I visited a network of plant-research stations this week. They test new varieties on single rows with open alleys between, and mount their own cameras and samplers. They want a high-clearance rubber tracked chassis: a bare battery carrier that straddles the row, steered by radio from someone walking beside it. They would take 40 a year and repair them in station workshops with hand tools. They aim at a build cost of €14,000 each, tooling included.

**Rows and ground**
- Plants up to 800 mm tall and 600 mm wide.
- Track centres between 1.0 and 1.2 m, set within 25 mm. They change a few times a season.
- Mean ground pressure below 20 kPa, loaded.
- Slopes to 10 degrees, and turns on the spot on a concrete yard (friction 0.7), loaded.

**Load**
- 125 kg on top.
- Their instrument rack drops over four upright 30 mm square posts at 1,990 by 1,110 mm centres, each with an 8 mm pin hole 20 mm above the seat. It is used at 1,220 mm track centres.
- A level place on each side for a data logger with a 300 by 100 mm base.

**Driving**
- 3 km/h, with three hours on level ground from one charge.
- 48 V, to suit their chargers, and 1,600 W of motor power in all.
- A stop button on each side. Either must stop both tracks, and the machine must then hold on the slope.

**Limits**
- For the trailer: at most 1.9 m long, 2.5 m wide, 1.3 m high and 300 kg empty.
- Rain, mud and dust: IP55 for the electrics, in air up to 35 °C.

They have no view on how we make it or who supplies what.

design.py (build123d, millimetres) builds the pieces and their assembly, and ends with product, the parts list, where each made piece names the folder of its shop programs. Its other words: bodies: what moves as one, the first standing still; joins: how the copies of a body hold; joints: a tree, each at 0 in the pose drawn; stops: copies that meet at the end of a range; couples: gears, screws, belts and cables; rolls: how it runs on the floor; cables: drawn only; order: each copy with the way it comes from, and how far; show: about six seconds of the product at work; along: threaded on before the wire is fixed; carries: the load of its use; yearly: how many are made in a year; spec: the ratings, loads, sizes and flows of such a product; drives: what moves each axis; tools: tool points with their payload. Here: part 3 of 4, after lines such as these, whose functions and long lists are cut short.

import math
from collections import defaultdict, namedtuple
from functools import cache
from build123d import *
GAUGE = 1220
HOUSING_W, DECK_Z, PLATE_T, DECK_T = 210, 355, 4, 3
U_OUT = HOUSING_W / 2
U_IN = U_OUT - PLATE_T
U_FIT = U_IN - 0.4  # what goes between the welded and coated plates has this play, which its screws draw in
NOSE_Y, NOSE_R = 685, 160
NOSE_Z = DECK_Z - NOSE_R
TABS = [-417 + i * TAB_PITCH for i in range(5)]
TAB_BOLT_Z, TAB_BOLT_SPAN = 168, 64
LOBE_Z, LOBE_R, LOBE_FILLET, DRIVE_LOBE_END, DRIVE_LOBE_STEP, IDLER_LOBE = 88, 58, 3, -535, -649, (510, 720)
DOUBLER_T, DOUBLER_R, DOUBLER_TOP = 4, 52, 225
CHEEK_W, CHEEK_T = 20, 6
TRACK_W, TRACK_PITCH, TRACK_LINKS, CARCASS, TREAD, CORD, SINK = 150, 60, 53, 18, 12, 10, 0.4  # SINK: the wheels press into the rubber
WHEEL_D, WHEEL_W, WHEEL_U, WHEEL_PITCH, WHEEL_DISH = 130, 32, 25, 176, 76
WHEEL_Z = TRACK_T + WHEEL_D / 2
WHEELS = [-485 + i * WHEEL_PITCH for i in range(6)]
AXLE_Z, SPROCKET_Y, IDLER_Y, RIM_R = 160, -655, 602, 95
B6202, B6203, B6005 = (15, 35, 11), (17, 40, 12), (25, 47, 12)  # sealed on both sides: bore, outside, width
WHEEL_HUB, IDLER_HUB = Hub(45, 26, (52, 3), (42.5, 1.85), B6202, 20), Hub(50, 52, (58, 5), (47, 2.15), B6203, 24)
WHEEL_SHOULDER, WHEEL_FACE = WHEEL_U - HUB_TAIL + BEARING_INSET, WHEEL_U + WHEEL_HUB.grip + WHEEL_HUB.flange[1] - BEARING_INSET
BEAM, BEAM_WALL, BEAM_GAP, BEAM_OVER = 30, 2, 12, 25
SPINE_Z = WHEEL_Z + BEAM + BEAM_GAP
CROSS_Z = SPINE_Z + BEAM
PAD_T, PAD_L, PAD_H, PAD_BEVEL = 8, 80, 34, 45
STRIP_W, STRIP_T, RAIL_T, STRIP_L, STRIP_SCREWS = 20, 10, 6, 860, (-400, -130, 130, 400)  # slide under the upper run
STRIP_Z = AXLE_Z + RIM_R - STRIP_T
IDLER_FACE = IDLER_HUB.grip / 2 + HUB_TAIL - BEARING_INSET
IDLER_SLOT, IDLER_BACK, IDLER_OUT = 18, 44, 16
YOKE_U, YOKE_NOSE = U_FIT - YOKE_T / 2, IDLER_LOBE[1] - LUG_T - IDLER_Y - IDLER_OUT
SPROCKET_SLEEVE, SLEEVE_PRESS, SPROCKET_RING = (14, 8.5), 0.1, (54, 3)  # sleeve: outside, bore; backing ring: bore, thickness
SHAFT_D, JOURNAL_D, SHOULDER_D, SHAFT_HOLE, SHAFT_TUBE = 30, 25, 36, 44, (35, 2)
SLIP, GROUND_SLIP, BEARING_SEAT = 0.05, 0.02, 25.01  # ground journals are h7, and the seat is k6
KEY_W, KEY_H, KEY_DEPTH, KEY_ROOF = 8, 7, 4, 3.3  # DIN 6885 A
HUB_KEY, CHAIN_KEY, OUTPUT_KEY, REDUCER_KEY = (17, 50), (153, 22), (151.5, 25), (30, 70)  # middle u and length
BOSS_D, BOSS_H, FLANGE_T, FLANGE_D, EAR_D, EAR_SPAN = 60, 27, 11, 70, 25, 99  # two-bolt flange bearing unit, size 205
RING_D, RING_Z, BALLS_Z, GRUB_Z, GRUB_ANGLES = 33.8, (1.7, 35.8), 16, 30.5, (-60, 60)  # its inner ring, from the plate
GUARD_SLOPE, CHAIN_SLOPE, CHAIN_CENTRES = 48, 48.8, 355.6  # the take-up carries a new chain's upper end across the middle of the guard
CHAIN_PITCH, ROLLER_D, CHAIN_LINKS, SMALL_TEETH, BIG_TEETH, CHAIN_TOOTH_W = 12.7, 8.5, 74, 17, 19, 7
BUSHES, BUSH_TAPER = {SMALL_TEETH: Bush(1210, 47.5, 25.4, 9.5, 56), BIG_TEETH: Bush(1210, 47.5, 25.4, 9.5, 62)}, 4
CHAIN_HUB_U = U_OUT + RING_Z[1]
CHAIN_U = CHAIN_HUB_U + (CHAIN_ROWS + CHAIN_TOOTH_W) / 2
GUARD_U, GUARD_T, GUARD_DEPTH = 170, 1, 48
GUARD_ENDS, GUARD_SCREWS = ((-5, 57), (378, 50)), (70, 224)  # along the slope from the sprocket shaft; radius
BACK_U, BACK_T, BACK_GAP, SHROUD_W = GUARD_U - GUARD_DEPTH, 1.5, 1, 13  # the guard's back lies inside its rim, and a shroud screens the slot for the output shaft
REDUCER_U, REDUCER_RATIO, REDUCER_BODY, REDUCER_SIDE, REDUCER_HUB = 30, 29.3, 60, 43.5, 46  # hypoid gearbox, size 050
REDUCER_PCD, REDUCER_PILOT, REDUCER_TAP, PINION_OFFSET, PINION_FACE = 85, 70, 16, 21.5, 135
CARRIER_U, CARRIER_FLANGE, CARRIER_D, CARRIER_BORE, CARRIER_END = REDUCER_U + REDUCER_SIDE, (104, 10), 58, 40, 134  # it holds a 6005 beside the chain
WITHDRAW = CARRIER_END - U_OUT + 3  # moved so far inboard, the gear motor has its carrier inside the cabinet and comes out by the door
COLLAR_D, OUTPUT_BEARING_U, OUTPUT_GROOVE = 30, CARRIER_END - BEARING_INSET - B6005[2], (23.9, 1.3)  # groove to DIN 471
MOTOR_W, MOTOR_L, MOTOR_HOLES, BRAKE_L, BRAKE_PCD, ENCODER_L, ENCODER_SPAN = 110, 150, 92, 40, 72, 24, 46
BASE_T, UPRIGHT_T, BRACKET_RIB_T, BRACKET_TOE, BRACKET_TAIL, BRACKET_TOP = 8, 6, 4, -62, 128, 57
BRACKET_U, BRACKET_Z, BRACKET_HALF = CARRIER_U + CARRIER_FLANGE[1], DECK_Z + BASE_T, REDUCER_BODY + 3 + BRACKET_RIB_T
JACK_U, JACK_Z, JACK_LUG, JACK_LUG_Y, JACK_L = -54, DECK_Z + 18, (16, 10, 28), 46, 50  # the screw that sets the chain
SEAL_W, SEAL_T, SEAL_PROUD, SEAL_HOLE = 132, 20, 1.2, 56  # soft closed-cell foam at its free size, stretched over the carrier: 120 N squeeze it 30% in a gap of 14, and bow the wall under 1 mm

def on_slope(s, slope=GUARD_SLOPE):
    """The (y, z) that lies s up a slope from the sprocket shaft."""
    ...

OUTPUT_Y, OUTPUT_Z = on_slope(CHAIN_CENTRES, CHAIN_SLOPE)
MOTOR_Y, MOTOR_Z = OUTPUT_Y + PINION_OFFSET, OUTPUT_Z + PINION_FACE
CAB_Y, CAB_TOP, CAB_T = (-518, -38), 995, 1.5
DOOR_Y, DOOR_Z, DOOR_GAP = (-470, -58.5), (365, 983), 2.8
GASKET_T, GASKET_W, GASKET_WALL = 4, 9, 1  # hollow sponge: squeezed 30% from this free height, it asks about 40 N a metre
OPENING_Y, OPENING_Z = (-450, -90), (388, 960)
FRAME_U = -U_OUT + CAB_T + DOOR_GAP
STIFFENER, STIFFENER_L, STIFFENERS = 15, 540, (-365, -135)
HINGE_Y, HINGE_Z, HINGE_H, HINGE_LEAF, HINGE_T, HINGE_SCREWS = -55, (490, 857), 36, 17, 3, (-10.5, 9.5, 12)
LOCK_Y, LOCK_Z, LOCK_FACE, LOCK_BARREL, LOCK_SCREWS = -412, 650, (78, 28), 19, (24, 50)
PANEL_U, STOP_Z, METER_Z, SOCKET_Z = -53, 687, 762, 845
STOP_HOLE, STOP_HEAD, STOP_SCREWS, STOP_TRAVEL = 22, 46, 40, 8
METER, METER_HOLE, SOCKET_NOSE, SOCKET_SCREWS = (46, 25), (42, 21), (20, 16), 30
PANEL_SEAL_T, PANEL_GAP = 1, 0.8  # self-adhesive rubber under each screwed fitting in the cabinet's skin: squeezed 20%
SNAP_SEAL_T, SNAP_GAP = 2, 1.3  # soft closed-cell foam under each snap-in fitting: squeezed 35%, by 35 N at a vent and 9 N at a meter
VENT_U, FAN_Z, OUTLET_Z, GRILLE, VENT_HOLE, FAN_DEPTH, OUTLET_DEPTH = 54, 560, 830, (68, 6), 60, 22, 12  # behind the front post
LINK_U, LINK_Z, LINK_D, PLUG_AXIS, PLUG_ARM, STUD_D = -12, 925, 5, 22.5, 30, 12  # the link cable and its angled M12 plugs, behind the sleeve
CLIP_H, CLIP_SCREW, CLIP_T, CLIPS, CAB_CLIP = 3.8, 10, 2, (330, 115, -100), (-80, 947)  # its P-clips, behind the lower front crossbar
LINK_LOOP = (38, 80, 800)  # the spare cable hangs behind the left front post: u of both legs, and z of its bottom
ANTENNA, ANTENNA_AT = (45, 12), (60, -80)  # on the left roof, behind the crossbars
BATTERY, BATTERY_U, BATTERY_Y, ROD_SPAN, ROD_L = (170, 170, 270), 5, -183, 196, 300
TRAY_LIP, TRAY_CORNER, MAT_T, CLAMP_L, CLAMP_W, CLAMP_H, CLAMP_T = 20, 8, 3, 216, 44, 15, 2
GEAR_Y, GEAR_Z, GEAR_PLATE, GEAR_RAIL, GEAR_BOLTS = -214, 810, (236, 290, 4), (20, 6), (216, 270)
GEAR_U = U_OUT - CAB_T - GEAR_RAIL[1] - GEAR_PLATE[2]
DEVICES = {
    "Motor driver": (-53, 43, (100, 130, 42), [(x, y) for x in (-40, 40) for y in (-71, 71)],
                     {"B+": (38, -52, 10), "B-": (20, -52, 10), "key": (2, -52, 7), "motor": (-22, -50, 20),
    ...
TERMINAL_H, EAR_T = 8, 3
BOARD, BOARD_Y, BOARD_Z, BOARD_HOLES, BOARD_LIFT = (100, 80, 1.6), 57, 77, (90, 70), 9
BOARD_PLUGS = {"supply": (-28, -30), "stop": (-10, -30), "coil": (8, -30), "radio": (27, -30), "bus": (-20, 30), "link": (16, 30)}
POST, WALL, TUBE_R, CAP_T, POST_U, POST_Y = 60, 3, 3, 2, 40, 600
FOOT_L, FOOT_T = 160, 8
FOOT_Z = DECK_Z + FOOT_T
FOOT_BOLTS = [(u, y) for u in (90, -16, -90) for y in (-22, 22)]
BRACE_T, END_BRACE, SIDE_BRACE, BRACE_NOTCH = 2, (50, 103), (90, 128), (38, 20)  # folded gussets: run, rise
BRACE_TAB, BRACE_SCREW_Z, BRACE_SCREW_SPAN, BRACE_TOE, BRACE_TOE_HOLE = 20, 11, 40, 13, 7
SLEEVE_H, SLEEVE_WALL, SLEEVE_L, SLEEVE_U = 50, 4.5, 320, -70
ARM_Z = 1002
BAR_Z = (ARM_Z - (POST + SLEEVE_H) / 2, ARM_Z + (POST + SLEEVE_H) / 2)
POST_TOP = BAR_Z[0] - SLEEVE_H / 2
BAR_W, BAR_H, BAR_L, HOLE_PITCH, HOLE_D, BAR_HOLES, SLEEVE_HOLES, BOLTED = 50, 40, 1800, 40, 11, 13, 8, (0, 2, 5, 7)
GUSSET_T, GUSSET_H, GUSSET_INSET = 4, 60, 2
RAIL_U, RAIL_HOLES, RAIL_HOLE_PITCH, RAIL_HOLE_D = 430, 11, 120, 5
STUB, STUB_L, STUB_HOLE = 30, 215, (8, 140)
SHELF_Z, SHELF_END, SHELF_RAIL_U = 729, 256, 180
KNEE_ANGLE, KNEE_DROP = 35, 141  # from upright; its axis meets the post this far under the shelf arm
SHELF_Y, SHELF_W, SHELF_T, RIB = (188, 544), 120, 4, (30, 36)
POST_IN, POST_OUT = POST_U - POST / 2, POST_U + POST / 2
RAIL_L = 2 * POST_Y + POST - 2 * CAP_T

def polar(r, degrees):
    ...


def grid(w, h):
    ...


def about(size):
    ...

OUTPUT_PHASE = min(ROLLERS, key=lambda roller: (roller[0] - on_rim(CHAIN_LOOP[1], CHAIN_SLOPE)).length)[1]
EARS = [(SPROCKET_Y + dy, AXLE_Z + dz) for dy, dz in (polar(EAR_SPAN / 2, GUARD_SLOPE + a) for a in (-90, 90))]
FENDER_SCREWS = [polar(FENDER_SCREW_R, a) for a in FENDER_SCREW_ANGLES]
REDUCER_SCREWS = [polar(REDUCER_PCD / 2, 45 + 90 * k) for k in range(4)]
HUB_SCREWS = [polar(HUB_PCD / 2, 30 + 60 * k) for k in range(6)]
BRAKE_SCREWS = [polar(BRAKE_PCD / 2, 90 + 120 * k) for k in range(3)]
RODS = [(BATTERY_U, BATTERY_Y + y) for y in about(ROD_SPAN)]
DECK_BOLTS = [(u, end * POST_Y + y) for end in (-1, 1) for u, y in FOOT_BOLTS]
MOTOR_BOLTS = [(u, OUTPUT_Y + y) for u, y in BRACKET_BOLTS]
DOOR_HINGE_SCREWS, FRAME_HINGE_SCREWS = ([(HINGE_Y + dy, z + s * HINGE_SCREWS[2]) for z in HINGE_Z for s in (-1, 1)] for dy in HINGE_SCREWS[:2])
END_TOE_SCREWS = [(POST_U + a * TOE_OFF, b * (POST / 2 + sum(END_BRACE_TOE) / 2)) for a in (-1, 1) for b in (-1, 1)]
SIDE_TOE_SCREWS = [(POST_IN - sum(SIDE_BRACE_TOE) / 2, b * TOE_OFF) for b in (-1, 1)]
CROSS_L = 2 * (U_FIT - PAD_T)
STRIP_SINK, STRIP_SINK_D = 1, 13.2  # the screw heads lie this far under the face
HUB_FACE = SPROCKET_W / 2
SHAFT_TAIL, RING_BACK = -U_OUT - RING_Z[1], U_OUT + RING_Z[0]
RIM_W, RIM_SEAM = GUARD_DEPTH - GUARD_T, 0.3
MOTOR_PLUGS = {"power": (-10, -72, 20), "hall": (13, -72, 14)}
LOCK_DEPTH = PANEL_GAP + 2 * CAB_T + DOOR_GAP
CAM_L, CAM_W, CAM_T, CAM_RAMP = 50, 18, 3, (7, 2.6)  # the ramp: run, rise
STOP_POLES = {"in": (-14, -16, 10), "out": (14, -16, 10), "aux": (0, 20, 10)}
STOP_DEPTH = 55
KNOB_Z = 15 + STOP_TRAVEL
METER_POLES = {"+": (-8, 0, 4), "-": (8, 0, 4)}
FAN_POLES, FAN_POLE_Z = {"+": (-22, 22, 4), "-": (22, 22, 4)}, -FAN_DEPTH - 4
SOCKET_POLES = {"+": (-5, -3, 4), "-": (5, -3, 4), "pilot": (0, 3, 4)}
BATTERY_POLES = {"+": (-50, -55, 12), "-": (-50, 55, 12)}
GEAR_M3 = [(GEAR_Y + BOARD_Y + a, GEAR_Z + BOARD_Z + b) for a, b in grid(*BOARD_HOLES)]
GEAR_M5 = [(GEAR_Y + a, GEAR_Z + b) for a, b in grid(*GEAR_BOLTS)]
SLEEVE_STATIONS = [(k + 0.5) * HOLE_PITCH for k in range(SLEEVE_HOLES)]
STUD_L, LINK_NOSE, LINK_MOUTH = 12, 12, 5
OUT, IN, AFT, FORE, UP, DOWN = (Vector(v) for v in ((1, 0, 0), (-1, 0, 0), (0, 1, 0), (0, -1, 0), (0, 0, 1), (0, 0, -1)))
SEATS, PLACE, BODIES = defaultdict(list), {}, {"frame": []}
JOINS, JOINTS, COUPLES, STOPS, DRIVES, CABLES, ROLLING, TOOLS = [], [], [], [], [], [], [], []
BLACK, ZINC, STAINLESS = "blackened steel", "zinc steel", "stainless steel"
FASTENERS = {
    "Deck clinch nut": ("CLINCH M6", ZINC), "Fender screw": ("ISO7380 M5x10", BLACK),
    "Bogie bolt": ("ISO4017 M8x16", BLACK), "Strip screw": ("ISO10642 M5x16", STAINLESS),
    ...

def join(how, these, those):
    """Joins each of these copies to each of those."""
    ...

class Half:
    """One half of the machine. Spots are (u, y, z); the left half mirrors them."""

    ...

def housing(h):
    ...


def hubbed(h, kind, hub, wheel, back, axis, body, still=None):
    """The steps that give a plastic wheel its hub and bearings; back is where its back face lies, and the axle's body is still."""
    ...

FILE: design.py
def bogie(h):
    """The welded bogie with its road wheels and slide strip: its first copy, and the steps after it."""
    beam = h.put("Wheel beam", [(0, WHEELS[0] - BEAM_OVER, WHEEL_Z)], AFT, UP)
    axles = h.put("Wheel axle", [(0, y, WHEEL_Z) for y in WHEELS], OUT)
    spacers = h.put("Beam spacer", [(0, y - BEAM / 2, WHEEL_Z + (BEAM + BEAM_GAP) / 2) for y in TABS], AFT)
    spine = h.put("Bogie spine", [(0, TABS[0] - BEAM_OVER, SPINE_Z)], AFT)
    members = h.put("Cross member", [(-CROSS_L / 2, y, CROSS_Z) for y in TABS], OUT)
    pads = [h.put("Bolt pad", [(s * (U_FIT - PAD_T / 2), y, TAB_BOLT_Z) for y in TABS], UP, FORE * s, "x") for s in (1, -1)]
    posts = h.put("Stanchion", [(0, y, CROSS_Z + BEAM / 2) for y in TABS[::2]])
    rail, slide = (h.put(name, [(0, TABS[2], STRIP_Z)], FORE, OUT, "x") for name in ("Slide rail", "Slide strip"))
    join("weld", beam, axles + spacers)
    join("weld", spine, spacers + members)
    join("weld", rail, posts)
    JOINS.extend([a, b, "weld"] for row in pads for a, b in zip(members, row))
    JOINS.extend([a, b, "weld"] for a, b in zip(members[::2], posts))
    steps = [h.step(axles, OUT, 80), h.step(spacers, UP, 20), h.step(spine, UP, 20), h.step(members, UP, 20), h.step(pads[0], OUT, 20), h.step(pads[1], IN, 20),
             h.step(posts, UP, 20), h.step(rail, UP, 20), h.step(slide, UP, 20),
             h.fit("Strip screw", [(0, TABS[2] + y, STRIP_Z + STRIP_T - STRIP_SINK) for y in STRIP_SCREWS], UP)]
    h.wheels = {}
    for s, row in ((1, "outer"), (-1, "inner")):
        for k, y in enumerate(WHEELS):
            name, axis = f"{row} wheel {k + 1}", OUT * s
            disc = h.put("Road wheel", [(s * WHEEL_U, y, WHEEL_Z)], axis, body=name)
            h.joint(name, (s * (WHEEL_SHOULDER + WHEEL_FACE) / 2, y, WHEEL_Z), OUT)
            h.wheels[name] = disc[0]
            built, hung = h.group(name, disc, hubbed(h, "Wheel", WHEEL_HUB, disc, (s * WHEEL_U, y, WHEEL_Z), axis, name), axis, 35)
            steps += [built, h.by_way(hung["put"], axis * 35, DOWN * WHEEL_D)]
        steps += [h.fit(name, [(s * u, y, WHEEL_Z) for y in WHEELS], OUT * s) for name, u in (("Wheel washer", WHEEL_FACE), ("Wheel screw", WHEEL_FACE + 4))]
    return beam, steps


def running_gear(h):
    """Bogie, sprocket and idler stand in a cradle with the track round them, and are lifted into the housing together.

    A slave pin keeps the idler's sleeves and yokes in line until the axle pushes it out. The shaft's thin end finds the hub."""
    beam, steps = bogie(h)
    shaft_at, idler_at = lambda u: [(u, SPROCKET_Y, AXLE_Z)], lambda u: [(u, IDLER_Y, AXLE_Z)]
    turning = lambda name, u, axis=OUT: h.put(name, shaft_at(u), axis, FORE, body="sprocket")
    sprocket, hub = turning("Track sprocket", 0), turning("Sprocket hub", 0)
    on_circle = lambda u: [(u, SPROCKET_Y + y, AXLE_Z + z) for y, z in HUB_SCREWS]
    sleeves, backing = h.put("Sprocket sleeve", on_circle(0), OUT, body="sprocket"), turning("Sprocket ring", -HUB_FACE - SPROCKET_RING[1] / 2)
    join("press", sleeves, sprocket)
    fitted = [*h.group("sleeved sprocket", sprocket, [h.step(sleeves, IN, 25)], IN, 30), h.step(backing, IN, 20),
              h.fit("Sprocket screw", on_circle(-HUB_FACE - SPROCKET_RING[1]), IN, body="sprocket")]
    steps += h.group("sprocket wheel", hub, fitted, FORE, 100)

    idler = h.put("Idler", idler_at(0), OUT, body="idler")
    stack, yokes = hubbed(h, "Idler", IDLER_HUB, idler, idler_at(-IDLER_HUB.grip / 2)[0], OUT, "idler", "idler slide"), []
    for s in (1, -1):
        yokes += h.flat("Tension yoke", idler_at(s * YOKE_U), "idler slide")
        stack += [h.step(h.put("Idler sleeve", idler_at(s * IDLER_FACE), OUT * s, body="idler slide"), OUT * s, 20), h.step(yokes[-1:], OUT * s, 20)]
    track = h.flat("Rubber track", [(0, 0, 0)])
    steps += h.group("idler wheel", idler, stack, AFT, 100)
    steps.append({"put": track, "in_place": "wound"})  # an endless belt, laid round the loose wheels
    steps = h.group("track set", beam, steps, DOWN, 300)
    for s in (1, -1):
        steps.append(h.fit("Bogie bolt", [(s * U_OUT, y + dy, TAB_BOLT_Z) for y in TABS for dy in about(TAB_BOLT_SPAN)], OUT * s))

    axle = h.put("Idler axle", idler_at(0), OUT, body="idler slide")
    steps += [h.step(axle, OUT, 270), h.fit("Yoke set screw", [(s * YOKE_U, IDLER_Y, AXLE_Z - (B6203[0] - SLIP) / 2 - 10) for s in (1, -1)], DOWN, body="idler slide")]
    # With the axle's nuts slack, the two screws draw the slide until the track is taut, and its pull keeps their heads on the lugs. To take the track off they are screwed out
    washers, screws = {s: h.fit("Idler washer", idler_at(s * U_OUT), OUT * s, 35, "idler slide") for s in (-1, 1)}, {-1: "inner tension screw", 1: "outer tension screw"}
    h.joint("idler slide", idler_at(0)[0], AFT, kind="slide", range=[-IDLER_BACK, IDLER_OUT], holds_by=washers[1]["put"] + h.plates[:1],
            after={h.body(name): TENSION_OUT for name in screws.values()})
    for s, name in screws.items():
        on_screw = lambda y: [(s * YOKE_U, IDLER_LOBE[1] + y, AXLE_Z)]
        steps += [h.fit("Tension washer", on_screw(0), AFT, body=name), h.fit("Tension screw", on_screw(1.6), AFT, body=name),
                  washers[s], h.fit("Idler nut", idler_at(s * (U_OUT + 3)), OUT * s, 30, "idler slide")]
        h.joint(name, on_screw(0)[0], AFT * h.sign, "idler slide", "screw", pitch=1.25, range=[0, TENSION_OUT], comes_out=True)
    h.stop("idler slide", -IDLER_BACK, axle + h.plates[:1])
    h.stop("idler slide", IDLER_OUT, yokes[:1] + h.outer_lug)
    h.joint("idler", idler_at(0)[0], OUT, "idler slide")

    h.sprocket_shaft = turning("Sprocket shaft", 0)
    hub_key = h.put("Hub key", [(HUB_KEY[0], SPROCKET_Y - SHAFT_D / 2 + KEY_DEPTH, AXLE_Z)], OUT, FORE, body="sprocket")
    steps += h.group("sprocket shaft", h.sprocket_shaft, [h.step(hub_key, FORE, 10)], OUT, 300)
    steps.append(h.step(turning("Shaft tube", -RING_BACK), IN, 140))
    for s in (-1, 1):  # the inner unit is locked first, with the shaft pushed home against it
        case = h.put("Flange unit housing", shaft_at(s * U_OUT), OUT * s, Vector(0, *polar(1, GUARD_SLOPE - 90)))
        steps += [h.step(case + turning("Flange unit ring", s * U_OUT, OUT * s), OUT * s, 70),
                  h.fit("Flange screw", [(s * (U_OUT + FLANGE_T), *p) for p in EARS], OUT * s),
                  h.fit("Flange nut", [(U_IN - DOUBLER_T if s > 0 else -U_IN, *p) for p in EARS], IN * s, 22)]
        for way in (Vector(0, *polar(1, 180 + angle)) for angle in GRUB_ANGLES):
            steps.append(h.fit("Ring set screw", [Vector(shaft_at(s * (U_OUT + GRUB_Z))[0]) + way * ((JOURNAL_D - GROUND_SLIP) / 2 + 6)], way, 25, "sprocket"))
        if s < 0:
            cover = h.put("Flange unit cover", shaft_at(-U_OUT), IN)
            join("press", cover, case)
            steps.append(h.step(cover, IN, 20))
    h.joint("sprocket", shaft_at(0)[0], OUT)
    for name, wheel in {**h.wheels, "idler": idler[0]}.items():
        h.couple(name, "sprocket", [wheel, sprocket[0]], belt=track[0])
    ROLLING.append([h.body("sprocket"), sprocket[0]])
    return steps

def gear_motor(h):
    """The gear motor is built on its welded bracket, lifted in by the door, slid outboard through the window and bolted down from above. Its output shaft follows from outside."""
    base = h.put("Bracket base", [(0, OUTPUT_Y, DECK_Z + BASE_T / 2)], even="z")
    wall = h.flat("Bracket upright", [(BRACKET_U + UPRIGHT_T / 2, OUTPUT_Y, OUTPUT_Z)])
    ribs = h.put("Bracket rib", [(BRACKET_U, OUTPUT_Y + y, BRACKET_Z) for y in about(2 * BRACKET_HALF - BRACKET_RIB_T)], AFT, IN, "z")
    join("weld", base, wall + ribs)
    join("weld", wall, ribs)
    on_axis = lambda u, r=0: [Vector(u, OUTPUT_Y, OUTPUT_Z) + h.key_way * r]
    keyed = lambda name, u, r=0: h.put(name, on_axis(u, r), OUT, h.key_way, body="drive")
    upright = lambda name, z, body=None: h.put(name, [(REDUCER_U, MOTOR_Y, z)], even="x", body=body)
    h.key_way = Vector(0, *polar(1, OUTPUT_PHASE))
    wheel, pinion = keyed("Reducer wheel", REDUCER_U), upright("Reducer pinion", OUTPUT_Z, "rotor")
    # The carrier is bedded in sealant in the upright, so that water which follows the shaft ends at the bearing's seal
    steps = [h.step(wall, UP, 20), h.step(ribs, UP, 20), h.step(h.put("Bearing carrier", on_axis(CARRIER_U), OUT), IN, 70),
             h.by_way(h.put("Reducer case", on_axis(REDUCER_U), even="x") + wheel + pinion, IN * 5, UP * 150),
             h.fit("Reducer screw", [(BRACKET_U + UPRIGHT_T, OUTPUT_Y + y, OUTPUT_Z + z) for y, z in REDUCER_SCREWS], OUT)]
    h.output_shaft, clip = keyed("Output shaft", 0), keyed("Shaft circlip", OUTPUT_BEARING_U + B6005[2])
    races = h.put("Shaft bearing outer", on_axis(OUTPUT_BEARING_U), OUT) + keyed("Shaft bearing inner", OUTPUT_BEARING_U)
    join("press", races[1:], h.output_shaft)
    join("snap", clip, h.output_shaft)
    fitted = [h.step(races, OUT, 50), h.step(clip, OUT, 40), h.step(keyed("Reducer key", REDUCER_KEY[0], JOURNAL_D / 2 - KEY_DEPTH), h.key_way, 10)]
    shaft = h.group("output shaft", h.output_shaft, fitted, OUT, 160)
    shaft += [h.fit(part, on_axis(REDUCER_U - REDUCER_HUB - u), IN, body="drive") for part, u in (("Shaft washer", 0), ("Shaft screw", 4))]
    h.motor, rotor = upright("Motor stator", MOTOR_Z), upright("Motor rotor", MOTOR_Z, "rotor")
    tail = MOTOR_Z + MOTOR_L
    h.brake, h.encoder = upright("Brake body", tail), upright("Encoder body", tail + BRAKE_L)
    over = lambda spots, z: [(REDUCER_U + x, MOTOR_Y + y, z) for x, y in spots]
    seal = h.flat("Shaft seal", [(U_OUT - CAB_T + SEAL_PROUD - SEAL_T / 2, OUTPUT_Y, OUTPUT_Z)])
    join("glue", seal, wall)
    steps += [h.step(h.motor + rotor, UP, 50), h.fit("Motor screw", over(grid(MOTOR_HOLES, MOTOR_HOLES), MOTOR_Z + 10), UP),
              h.step(h.brake + upright("Brake disc", tail, "rotor"), UP, 70), h.fit("Brake screw", over(BRAKE_SCREWS, tail + BRAKE_L), UP),
              h.step(h.encoder + upright("Encoder disc", tail + BRAKE_L, "rotor"), UP, 30), h.fit("Encoder screw", over([(x, 0) for x in about(ENCODER_SPAN)], tail + BRAKE_L + 2), UP),
              h.step(seal, OUT, 85)]
    h.joint("drive", on_axis(REDUCER_U)[0], OUT)
    h.joint("rotor", (REDUCER_U, MOTOR_Y, MOTOR_Z), UP)
    h.couple("rotor", "drive", pinion + wheel, ratio=-h.sign * REDUCER_RATIO, unit=True)  # the same gearbox on both sides
    # 800 W at 2500 rpm is 3.06 N m; 29.3:1 at 92% gives 82 N m at 85 rpm, and the driver's limit of 30 A gives 125 N m. The gearbox is rated 130 N m.
    DRIVES.append({"joint": h.body("drive"), "by": h.motor + rotor, "rated": 82, "peak": 125, "speed": 512, "brake": True})
    built, lowered = h.group("gear motor", base, steps, UP, 60)
    jack = lambda y: [(JACK_U, OUTPUT_Y + y, JACK_Z)]
    sideways = lambda step, way, *more: h.by_way(step["put"], way, *more, IN * 200)
    # To set the chain, the three bolts are slackened through the door and the jack screw pushes the bracket aft; no seal is broken
    return [built, h.by_way(lowered["put"], IN * WITHDRAW, UP * (OPENING_Z[0] - DECK_Z + 5), AFT * 45, IN * 260),
            sideways(h.fit("Jack nut", jack(JACK_LUG_Y - JACK_LUG[1] / 2), FORE), FORE * 5, UP * 30),
            sideways(h.fit("Jack screw", jack(BRACKET_HALF - BRACKET_RIB_T - JACK_L), FORE), FORE * 35, UP * 30),
            *(sideways(h.fit(name, [(*p, BRACKET_Z + z) for p in MOTOR_BOLTS], UP), UP * 55, AFT * 20) for name, z in (("Bracket washer", 0), ("Bracket bolt", 4))), *shaft]


def chain_drive(h):
    """Each sprocket is clamped on its shaft by a taper-lock bush; the key backs it up."""
    back, shroud = h.flat("Guard back", [(BACK_U + BACK_T / 2, 0, 0)]), h.flat("Guard shroud", [(BACK_U - SHROUD_W / 2, 0, 0)])
    join("weld", back, shroud)
    steps, wheels, bushes = h.group("guard back", back, [h.step(shroud, IN, 20)], OUT, 70), [], []
    steps += [h.fit(name, [(BACK_U + BACK_T + u, *on_slope(s)) for s in GUARD_SCREWS], OUT, 50) for name, u in (("Pillar washer", 0), ("Pillar nut", 2.5))]
    for size, body, shaft, (y, z), way, key_name, key_u in (("Big", "sprocket", h.sprocket_shaft, (SPROCKET_Y, AXLE_Z), FORE, "Chain key", CHAIN_KEY[0]),
                                                            ("Small", "drive", h.output_shaft, (OUTPUT_Y, OUTPUT_Z), h.key_way, "Output key", OUTPUT_KEY[0])):
        keyed = lambda name, u, r=0: h.put(name, [Vector(u, y, z) + way * r], OUT, way, body=body)
        wheels += keyed(f"{size} chain sprocket", CHAIN_HUB_U)
        bushes += keyed(f"{size} taper bush", CHAIN_HUB_U)
        join("clamp", bushes[-1:], shaft)
        steps.append(h.step(keyed(key_name, key_u, JOURNAL_D / 2 - KEY_DEPTH), way, 10))
    chain = h.flat("Chain", [(CHAIN_U, 0, 0)])
    h.couple("sprocket", "drive", wheels, belt=chain[0])
    face, rim = h.flat("Guard face", [(GUARD_U - GUARD_T / 2, 0, 0)]), h.flat("Guard rim", [(GUARD_U - GUARD_T - RIM_W / 2, 0, 0)])
    join("weld", face, rim)
    # The chain is endless: it is laid round both sprockets, and goes on with them
    steps += h.group("chain set", wheels + bushes, [{"put": chain, "in_place": "wound"}], OUT, 40)
    steps += [*h.group("guard", face, [h.step(rim, IN, 20)], OUT, 60), h.fit("Guard screw", [(GUARD_U, *on_slope(s)) for s in GUARD_SCREWS], OUT)]
    for end, name in ((-1, "front fender"), (1, "rear fender")):
        skin = h.put("Fender", [(0, end * NOSE_Y, NOSE_Z)], OUT * end, AFT * end, "z")
        cheeks = h.put("Fender cheek", [(s * (U_FIT - CHEEK_T / 2), end * NOSE_Y, NOSE_Z) for s in (1, -1)], OUT * end, AFT * end, "z")
        join("weld", skin, cheeks)
        steps += h.group(name, skin, [h.step(cheeks, FORE * end, 30)], AFT * end, 80)
    return steps + [h.fit("Fender screw", [(s * U_OUT, end * (NOSE_Y + y), NOSE_Z + z) for end in (-1, 1) for y, z in FENDER_SCREWS], OUT * s) for s in (1, -1)]


def bulkhead(h, name, spot, way, inside):
    """A fitting that a nut holds in the cabinet's skin, on a sealing washer: its copy and the steps. Its nut comes in by the door and goes the way inside."""
    spot = Vector(spot)
    fitting = h.put(name, [spot + way * PANEL_GAP], way)
    return fitting, [h.fit("Panel washer", [spot], way), h.step(fitting, way, 20), h.by_way(h.put("Panel nut", [spot - way * CAB_T], -way), *inside, IN * 200)]


def cabinet(h):
    """The shell is welded on the bench, then seam-welded all round to the housing, whose deck is its floor. It is coated with the housing, and fitted out through the door."""
    shell = h.put(f"Cabinet {h.side}", [(0, 0, 0)], even="x")
    roof = h.put("Antenna roof" if h.side == "left" else "Cabinet roof", [(0, 0, CAB_TOP - CAB_T / 2)], even="z")
    h.door_frame = h.flat("Door frame", [(FRAME_U + CAB_T / 2, 0, 0)])
    rails = h.put("Gear rail", [(U_OUT - CAB_T, GEAR_Y + y, GEAR_Z) for y in about(GEAR_BOLTS[0])], UP, AFT, "x")
    nuts = h.fit("Hinge clinch nut", [(FRAME_U + CAB_T, *p) for p in FRAME_HINGE_SCREWS], OUT, 5)
    join("weld", shell, roof + h.door_frame + rails + h.deck + h.plates[:1])
    join("weld", h.door_frame, roof + h.deck)
    join("press", nuts["put"], h.door_frame)
    steps = []
    if h.side == "left":
        steps.append(h.fit("Clip clinch nut", [(CAB_CLIP[0], CAB_Y[0] + CAB_T, CAB_CLIP[1] + CLIP_SCREW)], AFT))
        join("press", steps[0]["put"], shell)
    steps = h.group("cabinet", shell, [*steps, h.step(rails, IN, 20), *h.group("door frame", h.door_frame, [nuts], IN, 30), h.step(roof, UP, 20)], UP, 50)
    steps += [h.step(h.flat("Gear plate", [(GEAR_U + GEAR_PLATE[2] / 2, 0, 0)]), IN, 220),
              h.fit("Plate washer", [(GEAR_U, *p) for p in GEAR_M5], IN), h.fit("Plate screw", [(GEAR_U - 1, *p) for p in GEAR_M5], IN)]
    h.units = {}
    for name, (y, z, _, screws, _) in DEVICES.items():
        if name not in (("Link terminals",) if h.side == "left" else ("Converter", "Receiver")):
            h.units[name] = h.put(name, [(GEAR_U, GEAR_Y + y, GEAR_Z + z)], IN, FORE, "x")[0]
            steps += [h.step([h.units[name]], IN, 220), h.fit("Gear screw", [(GEAR_U - EAR_T, GEAR_Y + y + a, GEAR_Z + z + b) for a, b in screws], IN)]
    if h.side == "left":
        h.board = h.put("Control board", [(GEAR_U - BOARD_LIFT, GEAR_Y + BOARD_Y, GEAR_Z + BOARD_Z)], IN, FORE, "x")
        steps += [h.fit("Board spacer", [(GEAR_U, *p) for p in GEAR_M3], IN), h.step(h.board, IN, 220),
                  h.fit("Board screw", [(GEAR_U - BOARD_LIFT - BOARD[2], *p) for p in GEAR_M3], IN)]

    face, back = CAB_Y[0], CAB_Y[0] + CAB_T
    on_panel = lambda name, y, z, body=None: h.put(name, [(PANEL_U, y, z)], FORE, OUT, "x", body)
    beside = lambda span, y, z: [(PANEL_U + x, y, z) for x in about(span)]
    h.switch, plunger, knob = (on_panel(name, back + PANEL_GAP, STOP_Z, body) for name, body in (("Stop switch", None), ("Stop plunger", "stop"), ("Stop knob", "stop")))
    h.meter, h.socket = on_panel("Battery meter", face - SNAP_GAP, METER_Z), on_panel("Charge socket", back + PANEL_GAP, SOCKET_Z)
    inside, outside = on_panel("Stop gasket", back + PANEL_SEAL_T, STOP_Z) + on_panel("Socket gasket", back + PANEL_SEAL_T, SOCKET_Z), on_panel("Meter gasket", face, METER_Z)
    join("glue", inside + outside, shell)
    join("snap", h.meter, shell)
    steps += [h.by_way(inside, AFT * 110, IN * 120), h.step(outside, FORE, 10)]
    steps += [h.by_way(h.switch + plunger, AFT * 110, IN * 120), h.fit("Stop screw", beside(STOP_SCREWS, face, STOP_Z), FORE), h.step(knob, FORE, 15), h.step(h.meter, FORE, 35),
              h.by_way(h.socket, AFT * 110, IN * 120)]
    if h.side == "left":
        steps += [h.step(on_panel("Socket cap", face, SOCKET_Z), FORE, 10), h.fit("Cap screw", beside(SOCKET_SCREWS, face - 2, SOCKET_Z), FORE)]
    else:
        steps.append(h.fit("Socket screw", beside(SOCKET_SCREWS, face, SOCKET_Z), FORE))
    # The fan blows in at the gear motor, and the warm air leaves above. At the rated pull gearbox, motor, brake, driver and fan lose 64 + 141 + 20 + 28 + 3 W;
    # the skin passes 5.4 W/K and 15 m3/h of air 5 W/K, so the air inside rises 25 K. On level ground it is 85 W and 8 K
    h.fan, outlet = (h.put(name, [(VENT_U, face - SNAP_GAP, z)], FORE, OUT, "x") for name, z in (("Filter fan", FAN_Z), ("Outlet filter", OUTLET_Z)))
    gaskets = h.put("Vent gasket", [(VENT_U, face, z) for z in (FAN_Z, OUTLET_Z)], FORE, OUT, "x")
    join("glue", gaskets, shell)
    join("snap", h.fan + outlet, shell)
    h.link_socket, fitted = bulkhead(h, "Link socket", (LINK_U, face, LINK_Z), FORE, [AFT * 110])
    steps += [h.step(gaskets, FORE, 10), h.step(h.fan + outlet, FORE, 35), *fitted]
    if h.side == "left":
        h.antenna, fitted = bulkhead(h, "Antenna", (*ANTENNA_AT, CAB_TOP), UP, [DOWN * 50, FORE * 30])
        h.link_plug = h.put("Link plug", [(LINK_U, face - PANEL_GAP, LINK_Z)], FORE, OUT)
        steps += [*fitted, h.step(h.link_plug, FORE, 15), h.step(h.put("Cable clip", [(CAB_CLIP[0], face, CAB_CLIP[1])], FORE, OUT, "x"), FORE, 15),
                  h.fit("Panel clip screw", [(CAB_CLIP[0], face - CLIP_T, CAB_CLIP[1] + CLIP_SCREW)], FORE)]
    h.joint("stop", (PANEL_U, face, STOP_Z), AFT, kind="slide", range=[0, STOP_TRAVEL], holds_by=h.switch + plunger)
    h.stop("stop", STOP_TRAVEL, knob + h.switch)
    return steps


def battery_and_door(h):
    top = DECK_Z + CAB_T + MAT_T + BATTERY[2]
    mat, h.battery = (h.put(name, [(BATTERY_U, BATTERY_Y, DECK_Z + CAB_T + z)]) for name, z in (("Battery mat", 0), ("Battery", MAT_T)))
    rods, rod_nuts = (h.put(name, [(*p, z) for p in RODS]) for name, z in (("Battery rod", DECK_Z - 8 + ROD_L), ("Rod nut", DECK_Z)))
    steps = [h.by_way(rods, UP * 50, FORE * 20, IN * 160), h.by_way(rod_nuts, UP * ROD_L, FORE * 20, IN * 160),
             h.by_way(mat, UP * 40, IN * 220), h.by_way(h.battery, UP * (OPENING_Z[0] - DECK_Z), IN * 220),
             h.by_way(h.put("Battery clamp", [(BATTERY_U, BATTERY_Y, top)]), UP * 25, FORE * 20, IN * 160),
             h.by_way(h.put("Clamp nut", [(*p, top + CLAMP_T) for p in RODS]), UP * 22, FORE * 25, IN * 160)]
    inner, lock_at = -U_OUT + CAB_T, [(-U_OUT - PANEL_GAP, LOCK_Y, LOCK_Z)]
    door = h.flat("Door", [(-U_OUT + CAB_T / 2, 0, 0)], "door")
    ribs = h.put("Door stiffener", [(inner, y, sum(DOOR_Z) / 2) for y in STIFFENERS], OUT, FORE, body="door")
    gasket = h.put("Door gasket", [(inner, sum(OPENING_Y) / 2, sum(OPENING_Z) / 2)], OUT, body="door")
    nuts = h.fit("Hinge clinch nut", [(inner, *p) for p in DOOR_HINGE_SCREWS], OUT, body="door")
    case, cylinder, cam = h.put("Lock body", lock_at, IN, FORE, "x", "door"), h.put("Lock cylinder", lock_at, IN, AFT, body="lock"), h.put("Lock cam", lock_at, IN, AFT, body="lock")
    join("weld", ribs, door)
    join("press", nuts["put"], door)
    lock_gasket = h.put("Lock gasket", [(-U_OUT, LOCK_Y, LOCK_Z)], IN, FORE, "x", "door")
    join("glue", gasket + lock_gasket, door)
    fitted = [h.step(ribs, OUT, 20), nuts, h.step(gasket, OUT, 10), h.step(lock_gasket, IN, 10), h.step(case + cylinder, IN, 15),
              h.fit("Lock screw", [(inner, LOCK_Y, LOCK_Z + z) for z in LOCK_SCREWS], OUT, body="door"),
              h.step(cam, OUT, 10), h.fit("Cam screw", [(lock_at[0][0] + LOCK_DEPTH + CAM_T, LOCK_Y, LOCK_Z)], OUT, body="lock")]
    built, hung = h.group("door leaf", door, fitted, IN, 30)
    steps += [built, h.by_way(hung["put"], AFT * 15, IN * 30)]
    pin = -U_OUT - HINGE_T
    for z in HINGE_Z:
        leaves = h.put("Hinge frame leaf", [(pin, HINGE_Y, z)], IN, AFT) + h.put("Hinge door leaf", [(pin, HINGE_Y, z)], IN, AFT, body="door")
        steps.append(h.step(leaves, IN, 20))
    h.joint("door", (pin, HINGE_Y, sum(HINGE_Z) / 2), DOWN, range=[0, 180], after={h.body("lock"): 90})
    h.stop("door", 180, leaves)
    h.joint("lock", lock_at[0], OUT, "door", range=[0, 90], holds_by=case + cylinder)
    return steps + [h.fit("Frame leaf screw", [(pin, *p) for p in FRAME_HINGE_SCREWS], IN), h.fit("Door leaf screw", [(pin, *p) for p in DOOR_HINGE_SCREWS], IN, body="door")]


def end_frame(h, end):
    """A post with its foot, sleeves and arms: its first copy, the steps after it, and its two arms."""
    y = end * POST_Y
    foot, post = h.put("Foot plate", [(0, y, DECK_Z + FOOT_T / 2)]), h.put("Post", [(POST_U, y, FOOT_Z)])
    lower, upper = ([copy] for copy in h.put("Sleeve", [(SLEEVE_U, y, z) for z in BAR_Z], OUT, UP))
    middle, tail, arm = h.put("Arm block", [(POST_U, y, ARM_Z - POST / 2)]), h.put("Arm tail", [(SLEEVE_U, y, ARM_Z)], OUT), h.put("Top arm", [(POST_OUT, y, ARM_Z)], OUT)
    faces = [y + s * (POST / 2 - GUSSET_INSET - GUSSET_T / 2) for s in (-1, 1)]
    outer = h.put("Outer gusset", [(POST_OUT, f, POST_TOP) for f in faces], FORE, OUT, "z")
    inner = h.put("Inner gusset", [(POST_IN, f, POST_TOP) for f in faces], AFT, IN, "z")
    shelf_arm, lid = h.put("Shelf arm", [(POST_OUT, y, SHELF_Z)], OUT), h.put("Tube cap", [(SHELF_END - CAP_T, y, SHELF_Z)], OUT)
    sin, cos = polar(1, KNEE_ANGLE)[::-1]
    knee = h.put("Knee brace", [(POST_OUT, y, SHELF_Z - POST / 2 - KNEE_DROP)], Vector(sin, 0, cos), Vector(cos, 0, -sin))
    join("weld", post, foot + lower + outer + inner + shelf_arm + knee)
    join("weld", lower, outer + inner)
    join("weld", lower + upper, middle + tail + arm)
    join("weld", middle, tail + arm)
    join("weld", shelf_arm, lid + knee)
    h.sleeves += lower + upper
    steps = [h.step(post, UP, 20), h.step(lower, UP, 20), h.step(middle, UP, 20), h.step(tail + arm, UP, 20), h.step(upper, UP, 20), h.step(outer, OUT, 30), h.step(inner, IN, 30),
             h.step(shelf_arm, OUT, 20), h.step(lid, OUT, 20), h.step(knee, OUT, 30)]
    return foot, steps, arm, shelf_arm


def braces(h, name, ways, size, toes):
    """The steps that screw folded gussets to these faces of both posts, and to their feet."""
    steps, stations = [], (-POST_Y, POST_Y)
    for way in ways:
        roots = [Vector(POST_U, y, FOOT_Z) + way * POST / 2 for y in stations]
        heads = [root + way * BRACE_T + UP * (size[1] + BRACE_SCREW_Z) + UP.cross(way) * x for root in roots for x in about(BRACE_SCREW_SPAN)]
        steps += [h.by_way(h.put(name, roots, UP, way), UP * 30, way * 30), h.fit("Brace screw", heads, way)]
    return steps + [h.fit("Toe screw", [(u, y + dy, FOOT_Z + BRACE_T) for y in stations for u, dy in toes], UP)]


def side_frame(h):
    h.sleeves = []
    h.rail, shelf_rail = h.put("Top rail", [(RAIL_U, 0, ARM_Z)], AFT, OUT), h.put("Shelf rail", [(SHELF_RAIL_U, POST / 2 - POST_Y, SHELF_Z)], AFT)
    (first, steps, front_arm, front_shelf), (foot, more, rear_arm, rear_shelf) = end_frame(h, -1), end_frame(h, 1)
    steps += [h.step(shelf_rail, AFT, 20), *h.group("rear end frame", foot, more, AFT, 30), h.step(h.rail, OUT, 20)]
    join("weld", shelf_rail, front_shelf + rear_shelf)
    for end, arm in ((-1, front_arm), (1, rear_arm)):
        lid = h.put("Tube cap", [(RAIL_U, end * RAIL_L / 2, ARM_Z)], AFT * end)
        stub = h.put("Stub", [(RAIL_U - (POST + STUB) / 2, end * (POST_Y - (POST + STUB) / 2), ARM_Z - POST / 2)])
        join("weld", h.rail, arm + lid + stub)
        join("weld", stub, arm)
        seat = h.put("Rack seat", [(RAIL_U - (POST + STUB) / 2, end * (POST_Y - (POST + STUB) / 2), ARM_Z + POST / 2)])
        join("weld", seat, h.rail + arm)
        steps += [h.step(lid, AFT * end, 20), h.step(stub, UP, 80), h.step(seat, UP, 160)]
    top = SHELF_Z + POST / 2
    shelf = h.put("Shelf plate", [(SHELF_RAIL_U, sum(SHELF_Y) / 2, top)])
    join("weld", shelf, shelf_rail)
    steps.append(h.step(shelf, UP, 20))
    for s in (1, -1):
        ribs = h.put("Shelf rib", [(SHELF_RAIL_U + s * POST / 2, y, top) for y in (SHELF_Y[0] + 5, sum(SHELF_Y) / 2, SHELF_Y[1] - 5)], FORE * s, OUT * s, "z")
        join("weld", ribs, shelf + shelf_rail)
        steps.append(h.step(ribs, DOWN, 40))
    TOOLS.append({"on": h.rail[0], "at": h.at(RAIL_U - POST / 2, 0, ARM_Z + POST / 2), "payload_kg": PAYLOAD / 2})
    # The end braces are screwed on at the bench, and the frame comes in from outboard, round the cabinet.
    # The screws of the feet come from under the deck; a spanner holds their nuts. The side braces follow.
    steps += braces(h, "End brace", (FORE, AFT), END_BRACE, END_TOE_SCREWS)
    built, lowered = h.group("side frame", first, steps, OUT, 250)
    steps = [built, h.by_way(lowered["put"], UP * 3, OUT * 250), h.fit("Deck screw", [(*p, DECK_Z - DECK_T) for p in DECK_BOLTS], DOWN)]
    steps += [h.by_way(h.put(name, [(u, end * POST_Y + y, z) for u, y in FOOT_BOLTS]), UP * 20, AFT * end * FOOT_L)
              for end in (-1, 1) for name, z in (("Deck washer", FOOT_Z), ("Deck nut", FOOT_Z + 1.6))]
    return steps + braces(h, "Side brace", (IN,), SIDE_BRACE, SIDE_TOE_SCREWS)


def gauge_bolts(h):
    """Four bolts in each sleeve. They work as pins through hollow tubes, so their lock nuts are drawn to 15 N m only."""
    steps, h.drawn = [], []
    for end in (-1, 1):
        heads, tails = ([(SLEEVE_U + SLEEVE_STATIONS[k], end * (POST_Y + s * POST / 2), z) for z in BAR_Z for k in BOLTED] for s in (1, -1))
        bolts = []
        for head in heads:
            name = f"sleeve bolt {len(h.drawn) + 1}" if h is LEFT else None
            bolts += h.put("Sleeve bolt", [head], AFT * end, body=name)
            if name:
                h.joint(name, head, AFT * end * h.sign, kind="screw", pitch=1.5, range=[0, BOLT_OUT], comes_out=True)
                h.drawn.append(h.body(name))
        steps += [h.step(bolts, AFT * end, 85), h.fit("Sleeve nut", tails, FORE * end, 22)]
    return steps


def crossbars(h):
    steps = []
    for end, row in ((-1, "front"), (1, "rear")):
        for z, level in zip(BAR_Z, ("lower", "upper")):
            bar = h.put("Link crossbar" if (row, level) == ("front", "lower") else "Crossbar", [(-GAUGE / 2, end * POST_Y, z)], OUT, UP)
            lids = [h.step(h.put("Crossbar cap", [(-GAUGE / 2 + s * (BAR_L / 2 - CAP_T), end * POST_Y, z)], OUT * s, UP), OUT * s, 20) for s in (1, -1)]
            join("weld", bar, [lid["put"][0] for lid in lids])
            steps += h.group(f"{row} {level} crossbar", bar, lids, IN, 400)
    return steps


LINK_Y, LINK_BAR_Z = BAR_W / 2 - POST_Y, BAR_Z[0] + CLIP_SCREW / 2


def link_fittings(h):
    """The link cable comes with the left half. It is plugged in on the right, and clipped taut to the crossbar."""
    on_bar = lambda y, z: [(x - GAUGE / 2, LINK_Y + y, LINK_BAR_Z + z) for x in CLIPS]
    h.link_plug = h.put("Link plug", [(LINK_U, CAB_Y[0] - PANEL_GAP, LINK_Z)], FORE, IN)
    return [h.by_way(h.link_plug, FORE * 9, DOWN * 40, IN * 150), h.step(h.put("Cable clip", on_bar(0, 0), AFT), AFT, 20), h.fit("Clip screw", on_bar(CLIP_T, -CLIP_SCREW), AFT)]


def build_half(h):
    """The housing lies on a stand, so that what is screwed from under the deck is reached before the track is in."""
    return housing(h) + cabinet(h) + side_frame(h) + gear_motor(h) + running_gear(h) + chain_drive(h) + battery_and_door(h)


PAYLOAD, BOLT_OUT, TENSION_OUT = 125, 56 * 360, 54 * 360
RIGHT, LEFT = Half("right"), Half("left")
ORDER = [*build_half(RIGHT), *crossbars(RIGHT), *gauge_bolts(RIGHT), {"group": "left unit", "steps": build_half(LEFT)}, LEFT.step(["@left unit"], OUT, 400), *gauge_bolts(LEFT),
         *link_fittings(RIGHT)]
# The gauge is set from 900 to 1300 in steps of 40, with the gantry propped; the holes, not a stop, end its range.
JOINTS.insert(0, {"name": "gauge", "type": "slide", "on": "frame", "moves": "left half", "at": LEFT.at(POST_U, -POST_Y, BAR_Z[0]), "axis": OUT, "range": [-2 * HOLE_PITCH, 8 * HOLE_PITCH],
                  "comes_out": True, "after": dict.fromkeys(LEFT.drawn, BOLT_OUT)})


# ================================================================ wiring
def terminal(copy, x, y, z, way=(0, 0, 1)):
    """Where a lead leaves a copy, and which way."""
    point = (PLACE[copy] * Pos(x, y, z)).position
    return point, (PLACE[copy] * Pos(Vector(x, y, z) + Vector(way))).position - point


def bent(d, corners):
    """Points and headings along a line of corners, bent at a radius of 3.5 diameters."""
    ways = [(b - a).normalized() for a, b in zip(corners, corners[1:])]
    points = [(corners[0], ways[0])]
    for corner, before, after in zip(corners[1:], ways, ways[1:]):
        leg = 3.5 * d * math.tan(math.radians(before.get_angle(after)) / 2)
        points += [(corner - before * leg, before), (corner + after * leg, after)]
    return points + [(corners[-1], ways[-1])]


def lead(h, d, colour, start, end, reach, via=()):
    """A lead that runs straight out of each terminal for its reach."""
    corners = [start[0], start[0] + start[1] * reach[0], *[h.at(*p) for p in via], end[0] + end[1] * reach[1], end[0]]
    CABLES.append({"d": d, "finish": f"{colour} plastic", "through": [[h.home, p, way] for p, way in bent(d, corners)]})


def harness(h):
    """Wires one cabinet."""
    def unit(name, pole):
        depth, poles = DEVICES[name][2][2], DEVICES[name][4]
        return terminal(h.units[name], *poles[pole][:2], depth + TERMINAL_H)

    def poles(copies, table, z):
        return {name: terminal(copies[0], x, y, z, (0, 0, math.copysign(1, z))) for name, (x, y, _) in table.items()}

    cell, switch = poles(h.battery, BATTERY_POLES, BATTERY[2] + TERMINAL_H), poles(h.switch, STOP_POLES, -STOP_DEPTH - TERMINAL_H)
    meter, socket, fan = poles(h.meter, METER_POLES, -20 - TERMINAL_H), poles(h.socket, SOCKET_POLES, -20 - TERMINAL_H), poles(h.fan, FAN_POLES, FAN_POLE_Z)
    motor, driver = poles(h.motor, MOTOR_PLUGS, 130 + TERMINAL_H), {pole: unit("Motor driver", pole) for pole in DEVICES["Motor driver"][4]}
    stud = lambda copies: terminal(copies[0], 0, 0, -STUD_L, (0, 0, -1))
    if h.side == "left":
        control = {name: terminal(h.board[0], x, y, BOARD[2]) for name, (x, y) in BOARD_PLUGS.items()}
        lead(h, 2.5, "red", unit("Branch fuses", "control out"), unit("Converter", "+"), (25, 15))
        lead(h, 2.5, "black", cell["-"], unit("Converter", "-"), (40, 85))
        lead(h, 4, "grey", unit("Converter", "12V"), control["supply"], (48, 76))
        lead(h, 4, "grey", unit("Receiver", "out"), control["radio"], (25, 38))
        lead(h, 3, "black", unit("Receiver", "aerial"), stud(h.antenna), (60, 20))
    else:
        control = {pole: unit("Link terminals", pole) for pole in DEVICES["Link terminals"][4]}
    lead(h, 6, "red", cell["+"], unit("Fuse holder", "in"), (60, 55))
    lead(h, 6, "red", unit("Fuse holder", "out"), switch["in"], (125, 70))
    lead(h, 6, "red", switch["out"], unit("Contactor", "in"), (45, 80))
    lead(h, 6, "red", unit("Contactor", "out"), driver["B+"], (35, 25))
    lead(h, 6, "black", driver["B-"], cell["-"], (80, 15))
    lead(h, 4, "red", unit("Contactor", "in"), unit("Precharge resistor", "in"), (60, 100))
    lead(h, 4, "red", unit("Precharge resistor", "out"), unit("Contactor", "out"), (70, 70))
    lead(h, 11, "orange", driver["motor"], motor["power"], (150, 55))
    lead(h, 5, "grey", driver["sensors"], motor["hall"], (140, 40))
    lead(h, 5, "grey", driver["sensors"], terminal(h.encoder[0], 0, -28, 14, (0, -1, 0)), (70, 20), [(REDUCER_U, MOTOR_Y - 50, 870)])
    lead(h, 4, "grey", driver["brake"], unit("Stop relay", "brake in"), (55, 40))
    lead(h, 4, "grey", unit("Stop relay", "brake out"), terminal(h.brake[0], 0, -52, 21, (0, -1, 0)), (50, 30), [(REDUCER_U, MOTOR_Y - 92, 800)])
    lead(h, 4, "yellow", driver["enable"], unit("Stop relay", "enable"), (20, 15))
    lead(h, 4, "grey", unit("Contactor", "coil"), unit("Stop relay", "coil"), (30, 60))
    lead(h, 4, "violet", driver["bus"], control["bus"], (25, 40))
    lead(h, 4, "grey", unit("Contactor", "coil"), control["coil"], (80, 60))
    lead(h, 4, "yellow", switch["aux"], unit("Charge relay", "loop in"), (40, 135))
    lead(h, 4, "yellow", unit("Charge relay", "loop out"), control["stop"], (25, 95))
    lead(h, LINK_D, "grey", control["link"], stud(h.link_socket), (40, 40), [(0, GEAR_Y, CAB_TOP - 35)])
    lead(h, 6, "red", unit("Fuse holder", "out"), unit("Branch fuses", "charge in"), (40, 42))
    lead(h, 6, "red", unit("Contactor", "in"), unit("Branch fuses", "control in"), (24, 58))
    lead(h, 2.5, "red", unit("Branch fuses", "control out"), driver["key"], (60, 40))
    lead(h, 2, "red", unit("Branch fuses", "control out"), meter["+"], (72, 50))
    lead(h, 2, "black", meter["-"], driver["B-"], (55, 140))
    lead(h, 2, "red", meter["+"], fan["+"], (95, 15), [(-10, CAB_Y[0] + 35, FAN_Z + 70)])
    lead(h, 2, "black", fan["-"], meter["-"], (20, 50), [(-15, CAB_Y[0] + 55, FAN_Z + 80)])
    lead(h, 3, "red", socket["+"], unit("Charge relay", "socket"), (60, 60))
    lead(h, 3, "red", unit("Charge relay", "fuse"), unit("Branch fuses", "charge out"), (30, 70))
    lead(h, 3, "black", socket["-"], cell["-"], (35, 110))
    lead(h, 2, "blue", socket["pilot"], unit("Charge relay", "pilot"), (25, 10))
    lead(h, 2, "black", unit("Charge relay", "coil -"), socket["-"], (10, 105))


def link():
    """From plug to plug. It lies taut behind the crossbar; what a narrower gauge frees is pulled through the left cabinet's clip into the loop."""
    right, left = (terminal(h.link_plug[0], PLUG_ARM, 0, PLUG_AXIS, (1, 0, 0))[0] for h in (RIGHT, LEFT))
    (down, up, bottom), (clip_u, clip_z) = LINK_LOOP, CAB_CLIP
    along = [right, right + IN * 40, *(Vector(x, LINK_Y + CLIP_H, LINK_BAR_Z) for x in (CLIPS[0] + 25, CLIPS[-1] - 20))]
    clipped = [LEFT.at(clip_u + u, CAB_Y[0] - CLIP_H, clip_z) for u in (-20, 20)]
    hanging = [LEFT.at(u, left.Y, z) for u, z in ((LINK_U, clip_z), (up, clip_z), (up, bottom), (down, bottom), (down, LINK_Z))]
    points = bent(LINK_D, along + clipped + hanging + [left])
    CABLES.append({"d": LINK_D, "finish": "grey plastic", "through": [["frame" if p.X > CLIPS[-1] - 40 else LEFT.home, p, way] for p, way in points]})


harness(RIGHT)
harness(LEFT)
link()

SILVER = "#c2c5c8 paint"
STEEL, SHEET, C45, EXTRUSION, ALLOY_SHEET, ALLOY = "mild steel S235", "steel DC01", "steel C45", "aluminium 6063-T6", "aluminium 5052-H32", "aluminium 6061-T6"
MADE = {  # material, finish: pieces
    (STEEL, SILVER): ["Side plate", "Deck right", "Deck left", "Deck rib", "Deck boss", "Portal", "Bearing doubler", "Jack lug", "Tension lug", "Guard pillar", "Fender cheek",
                      "Wheel beam", "Bogie spine", "Cross member", "Stanchion", "Beam spacer", "Bolt pad", "Slide rail", "Gear rail", "Bracket base", "Bracket upright", "Bracket rib"],
    ("structural steel S355", SILVER): ["Wheel axle"],
    (SHEET, SILVER): ["Fender", "Guard face", "Guard rim", "Cabinet right", "Cabinet left", "Cabinet roof", "Antenna roof", "Door frame", "Door", "Door stiffener", "Battery tray"],
    (SHEET, ZINC): ["Battery clamp"],
    (STEEL, "black paint"): ["Tension yoke"],
    (STEEL, ZINC): ["Idler sleeve", "Bearing spacer", "Wheel spacer", "Shaft tube", "Sprocket ring"],
    ("alloy steel 42CrMo4", ZINC): ["Idler axle"],  # bar that is sold quenched and tempered
    (C45, ZINC): ["Sprocket hub", "Sprocket sleeve", "Sprocket shaft", "Output shaft"],
    ("HDPE", "black plastic"): ["Road wheel", "Idler", "Slide strip"],
    ("PA6", "black plastic"): ["Track sprocket"],
    ("rubber EPDM", "black rubber"): ["Battery mat", "Stop gasket", "Socket gasket", "Lock gasket"],
    ("foam", "black foam"): ["Shaft seal", "Meter gasket", "Vent gasket"],
    (ALLOY, "aluminium"): ["Gear plate"],
    (ALLOY, "black anodised aluminium"): ["Wheel hub", "Idler hub", "Bearing carrier"],
    (ALLOY, SILVER): ["Foot plate", "Post"],  # structural alloy: they take the tracks' side pull beside their welds
    (EXTRUSION, SILVER): ["Sleeve", "Crossbar", "Link crossbar", "Top arm", "Arm block", "Arm tail", "Top rail", "Stub", "Rack seat", "Shelf arm", "Shelf rail", "Knee brace"],
    (ALLOY_SHEET, SILVER): ["End brace", "Side brace", "Crossbar cap", "Tube cap", "Outer gusset", "Inner gusset", "Shelf rib", "Shelf plate"],
    (ALLOY_SHEET, "black paint"): ["Guard back", "Guard shroud"],
    ("FR4", "green plastic"): ["Control board"],
}


def thread(d, pitch, start, end, male=False):
    return {"male": male, "d": d, "pitch": pitch, "from": start, "to": end}


def taps(d, pitch, spots, z):
    return [thread(d, pitch, (*p, z[0]), (*p, z[1])) for p in spots]


def bought(name, finish, material, grams, threads=(), **more):
    return {"bought": name, "finish": finish, "material": material, "grams": grams, **({"threads": threads} if threads else {}), **more}


REDUCER = f"helical-hypoid gearbox reducer size 050, {REDUCER_RATIO}:1, 130 N m, 25 mm hollow output, lip seals"
FLANGE_UNIT = "self-aligning two-bolt flange bearing unit size 205, 25 mm bore, sealed, stainless housing"
CHAIN_WHEELS = {teeth: f"duplex chain sprocket 08B-2 z{teeth}, hardened teeth, with taper-lock clamp bush {bush.size} for 25 mm" for teeth, bush in BUSHES.items()}
MOTOR = "brushless motor 48 V 800 W 2500 rpm, 110 frame, Hall sensors"
BRAKE, ENCODER = "spring-applied brake 48 V 20 W 4 N m", "incremental encoder 5 V 1024 lines"
HINGE, LOCK = "cabinet hinge 36 x 34", "flush quarter-turn cam lock, IP65"

DISCONNECT = "emergency stop disconnect switch 48 V 125 A, latching, IP65, with auxiliary NC contact"
PIECES = {
    **{name: {"folder": name.lower().replace(" ", "_"), "material": material, "finish": finish} for (material, finish), names in MADE.items() for name in names},
    **{name: {"bought": code, "finish": finish} for name, (code, finish) in FASTENERS.items()},
    **{f"{where} bearing {part}": {"bought": f"BEARING {size}", "finish": finish} for where, size in (("Wheel", 6202), ("Idler", 6203), ("Shaft", 6005))
       for part, finish in (("inner", "steel"), ("outer", "steel"))},
    **{name: bought(f"parallel key DIN 6885 A 8 x 7 x {size[1]}", "steel", C45, round(0.42 * size[1]))
       for name, size in (("Hub key", HUB_KEY), ("Chain key", CHAIN_KEY), ("Output key", OUTPUT_KEY), ("Reducer key", REDUCER_KEY))},
    **{f"{where} circlip": bought(f"circlip DIN 471 {size}", BLACK, "spring steel", grams, flexible=True)
       for where, size, grams in (("Wheel", "45 x 1.75", 7.5), ("Idler", "50 x 2", 10), ("Shaft", "25 x 1.2", 2))},
    "Board spacer": bought(*FASTENERS["Board spacer"], "PA6", 0.2),
    "Panel washer": bought(*FASTENERS["Panel washer"], "rubber EPDM", 0.2),
    "Cable clip": bought("rubber-lined P-clip for 5 mm cable", STAINLESS, "stainless steel 304", 3),
    "Link socket": bought("M12 panel socket, 8 pin, 60 V 2 A, IP67, with wires", "nickel", "brass C360", 22,
                          [thread(STUD_D, 1.5, (0, 0, 0), (0, 0, -STUD_L), True), thread(12, 1, (0, 0, LINK_NOSE), (0, 0, LINK_MOUTH - 1))]),
    "Link plug": bought("angled M12 plug, 8 pin, 60 V 2 A, IP67, moulded on shielded PUR cable", "black plastic", "PA6", 18, [thread(12, 1, (0, 0, LINK_NOSE), (0, 0, LINK_MOUTH), True)]),
    "Antenna": bought("puck antenna 2.4 GHz, IP67, M12 stud, with coaxial lead", "grey plastic", "ASA", 45, [thread(STUD_D, 1.5, (0, 0, 0), (0, 0, -STUD_L), True)]),
    "Filter fan": bought("snap-in filter fan 48 V 3 W, 15 m3/h, IP55", "light grey plastic", "ABS V0", 110),
    "Outlet filter": bought("snap-in outlet vent filter, IP55", "light grey plastic", "ABS V0", 35),
    "Door gasket": bought(f"self-adhesive hollow D-seal {GASKET_W} x {GASKET_T}, EPDM sponge", "black foam", "foam", 20),
    "Flange unit housing": bought(FLANGE_UNIT, STAINLESS, "stainless steel 304", 480),
    "Flange unit ring": bought(FLANGE_UNIT, "steel", "bearing steel 100Cr6", 120, [thread(6, 1, (*polar(RING_D / 2, a), GRUB_Z), (*polar(JOURNAL_D / 2, a), GRUB_Z)) for a in GRUB_ANGLES]),
    "Flange unit cover": bought("closed end cover for flange bearing unit size 205", STAINLESS, "stainless steel 304", 35),
    "Rubber track": bought(f"rubber track belt {TRACK_W} x {TRACK_PITCH} x {TRACK_LINKS}, corded, with guide horns", "black rubber", "rubber NR", 12500),
    "Chain": bought(f"duplex roller chain ISO 606 08B-2, {CHAIN_LINKS} links, riveted endless, greased", BLACK, C45, 1270),
    "Big chain sprocket": bought(CHAIN_WHEELS[BIG_TEETH], BLACK, C45, 390),
    "Big taper bush": bought(CHAIN_WHEELS[BIG_TEETH], BLACK, "cast iron", 210),
    "Small chain sprocket": bought(CHAIN_WHEELS[SMALL_TEETH], BLACK, C45, 260),
    "Small taper bush": bought(CHAIN_WHEELS[SMALL_TEETH], BLACK, "cast iron", 210),
    "Reducer case": bought(REDUCER, "#3d6aa3 paint", "aluminium A380", 2500, taps(8, 1.25, [(x, PINION_OFFSET + y) for x, y in grid(MOTOR_HOLES, MOTOR_HOLES)], (PINION_FACE, PINION_FACE - 12))
                           + [thread(8, 1.25, (s * REDUCER_SIDE, *p), (s * (REDUCER_SIDE - REDUCER_TAP), *p)) for s in (-1, 1) for p in REDUCER_SCREWS]),
    "Reducer wheel": bought(REDUCER, "steel", "case-hardening steel 16MnCr5", 1200),
    "Reducer pinion": bought(REDUCER, "steel", "case-hardening steel 16MnCr5", 400),
    "Motor stator": bought(MOTOR, "black paint", ALLOY, 3300, taps(4, 0.7, BRAKE_SCREWS, (MOTOR_L, MOTOR_L - 12))),
    "Motor rotor": bought(MOTOR, "steel", C45, 1700),
    "Brake body": bought(BRAKE, ZINC, STEEL, 900, taps(3, 0.5, [(x, 0) for x in about(ENCODER_SPAN)], (BRAKE_L, BRAKE_L - 8))),
    "Brake disc": bought(BRAKE, "steel", STEEL, 100),
    "Encoder body": bought(ENCODER, "black plastic", "PBT-GF30", 50),
    "Encoder disc": bought(ENCODER, "aluminium", ALLOY, 8),
    "Hinge frame leaf": bought(HINGE, "black paint", "zinc", 26),
    "Hinge door leaf": bought(HINGE, "black paint", "zinc", 11),
    "Lock body": bought(LOCK, "chrome", "zinc", 90, taps(4, 0.7, [(0, y) for y in LOCK_SCREWS], (0, 6.5))),
    "Lock cylinder": bought(LOCK, "chrome", "zinc", 13, taps(5, 0.8, [(0, 0)], (-LOCK_DEPTH - 2.8, 1))),
    "Lock cam": bought("lock cam 50 mm, 7 mm square", ZINC, STEEL, 22),
    "Stop switch": bought(DISCONNECT, "black plastic", "PA6-GF30 V0", 330, taps(4, 0.7, [(x, 0) for x in about(STOP_SCREWS)], (0, -10))),
    "Stop plunger": bought(DISCONNECT, ZINC, STEEL, 30, [thread(8, 1.25, (0, 0, KNOB_Z), (0, 0, KNOB_Z + 9), True)]),
    "Stop knob": bought("mushroom knob 46 mm, M8", "#d42a2a plastic", "ABS", 25, taps(8, 1.25, [(0, 0)], (KNOB_Z, KNOB_Z + 11))),
    "Battery meter": bought("snap-in battery meter 48 V 0.3 W, IP65", "black plastic", "ABS", 22),
    "Charge socket": bought("charging socket, 3 pin, 60 V 10 A, potted", "black plastic", "PA6-GF30 V0", 15, taps(3, 0.5, [(x, 0) for x in about(SOCKET_SCREWS)], (0, -7))),
    "Socket cap": bought("flip cap for the charging socket", "black plastic", "PA6", 4),
    "Battery": bought("LiFePO4 battery pack 48 V 25 Ah with BMS protection, thermistor and carrying handle", "#2b4f8e plastic", "ABS V0", 12000),
    "Motor driver": bought("brushless motor driver 48 V 40 A, CAN with its 120 ohm terminator switched in, with key input for logic supply and pack voltage sense, "
                           "enable input, encoder input and brake output", "black anodised aluminium", ALLOY, 750),
    "Fuse holder": bought("fuse holder with 50 A 80 V fuse", "black plastic", "PA6-GF30 V0", 70),
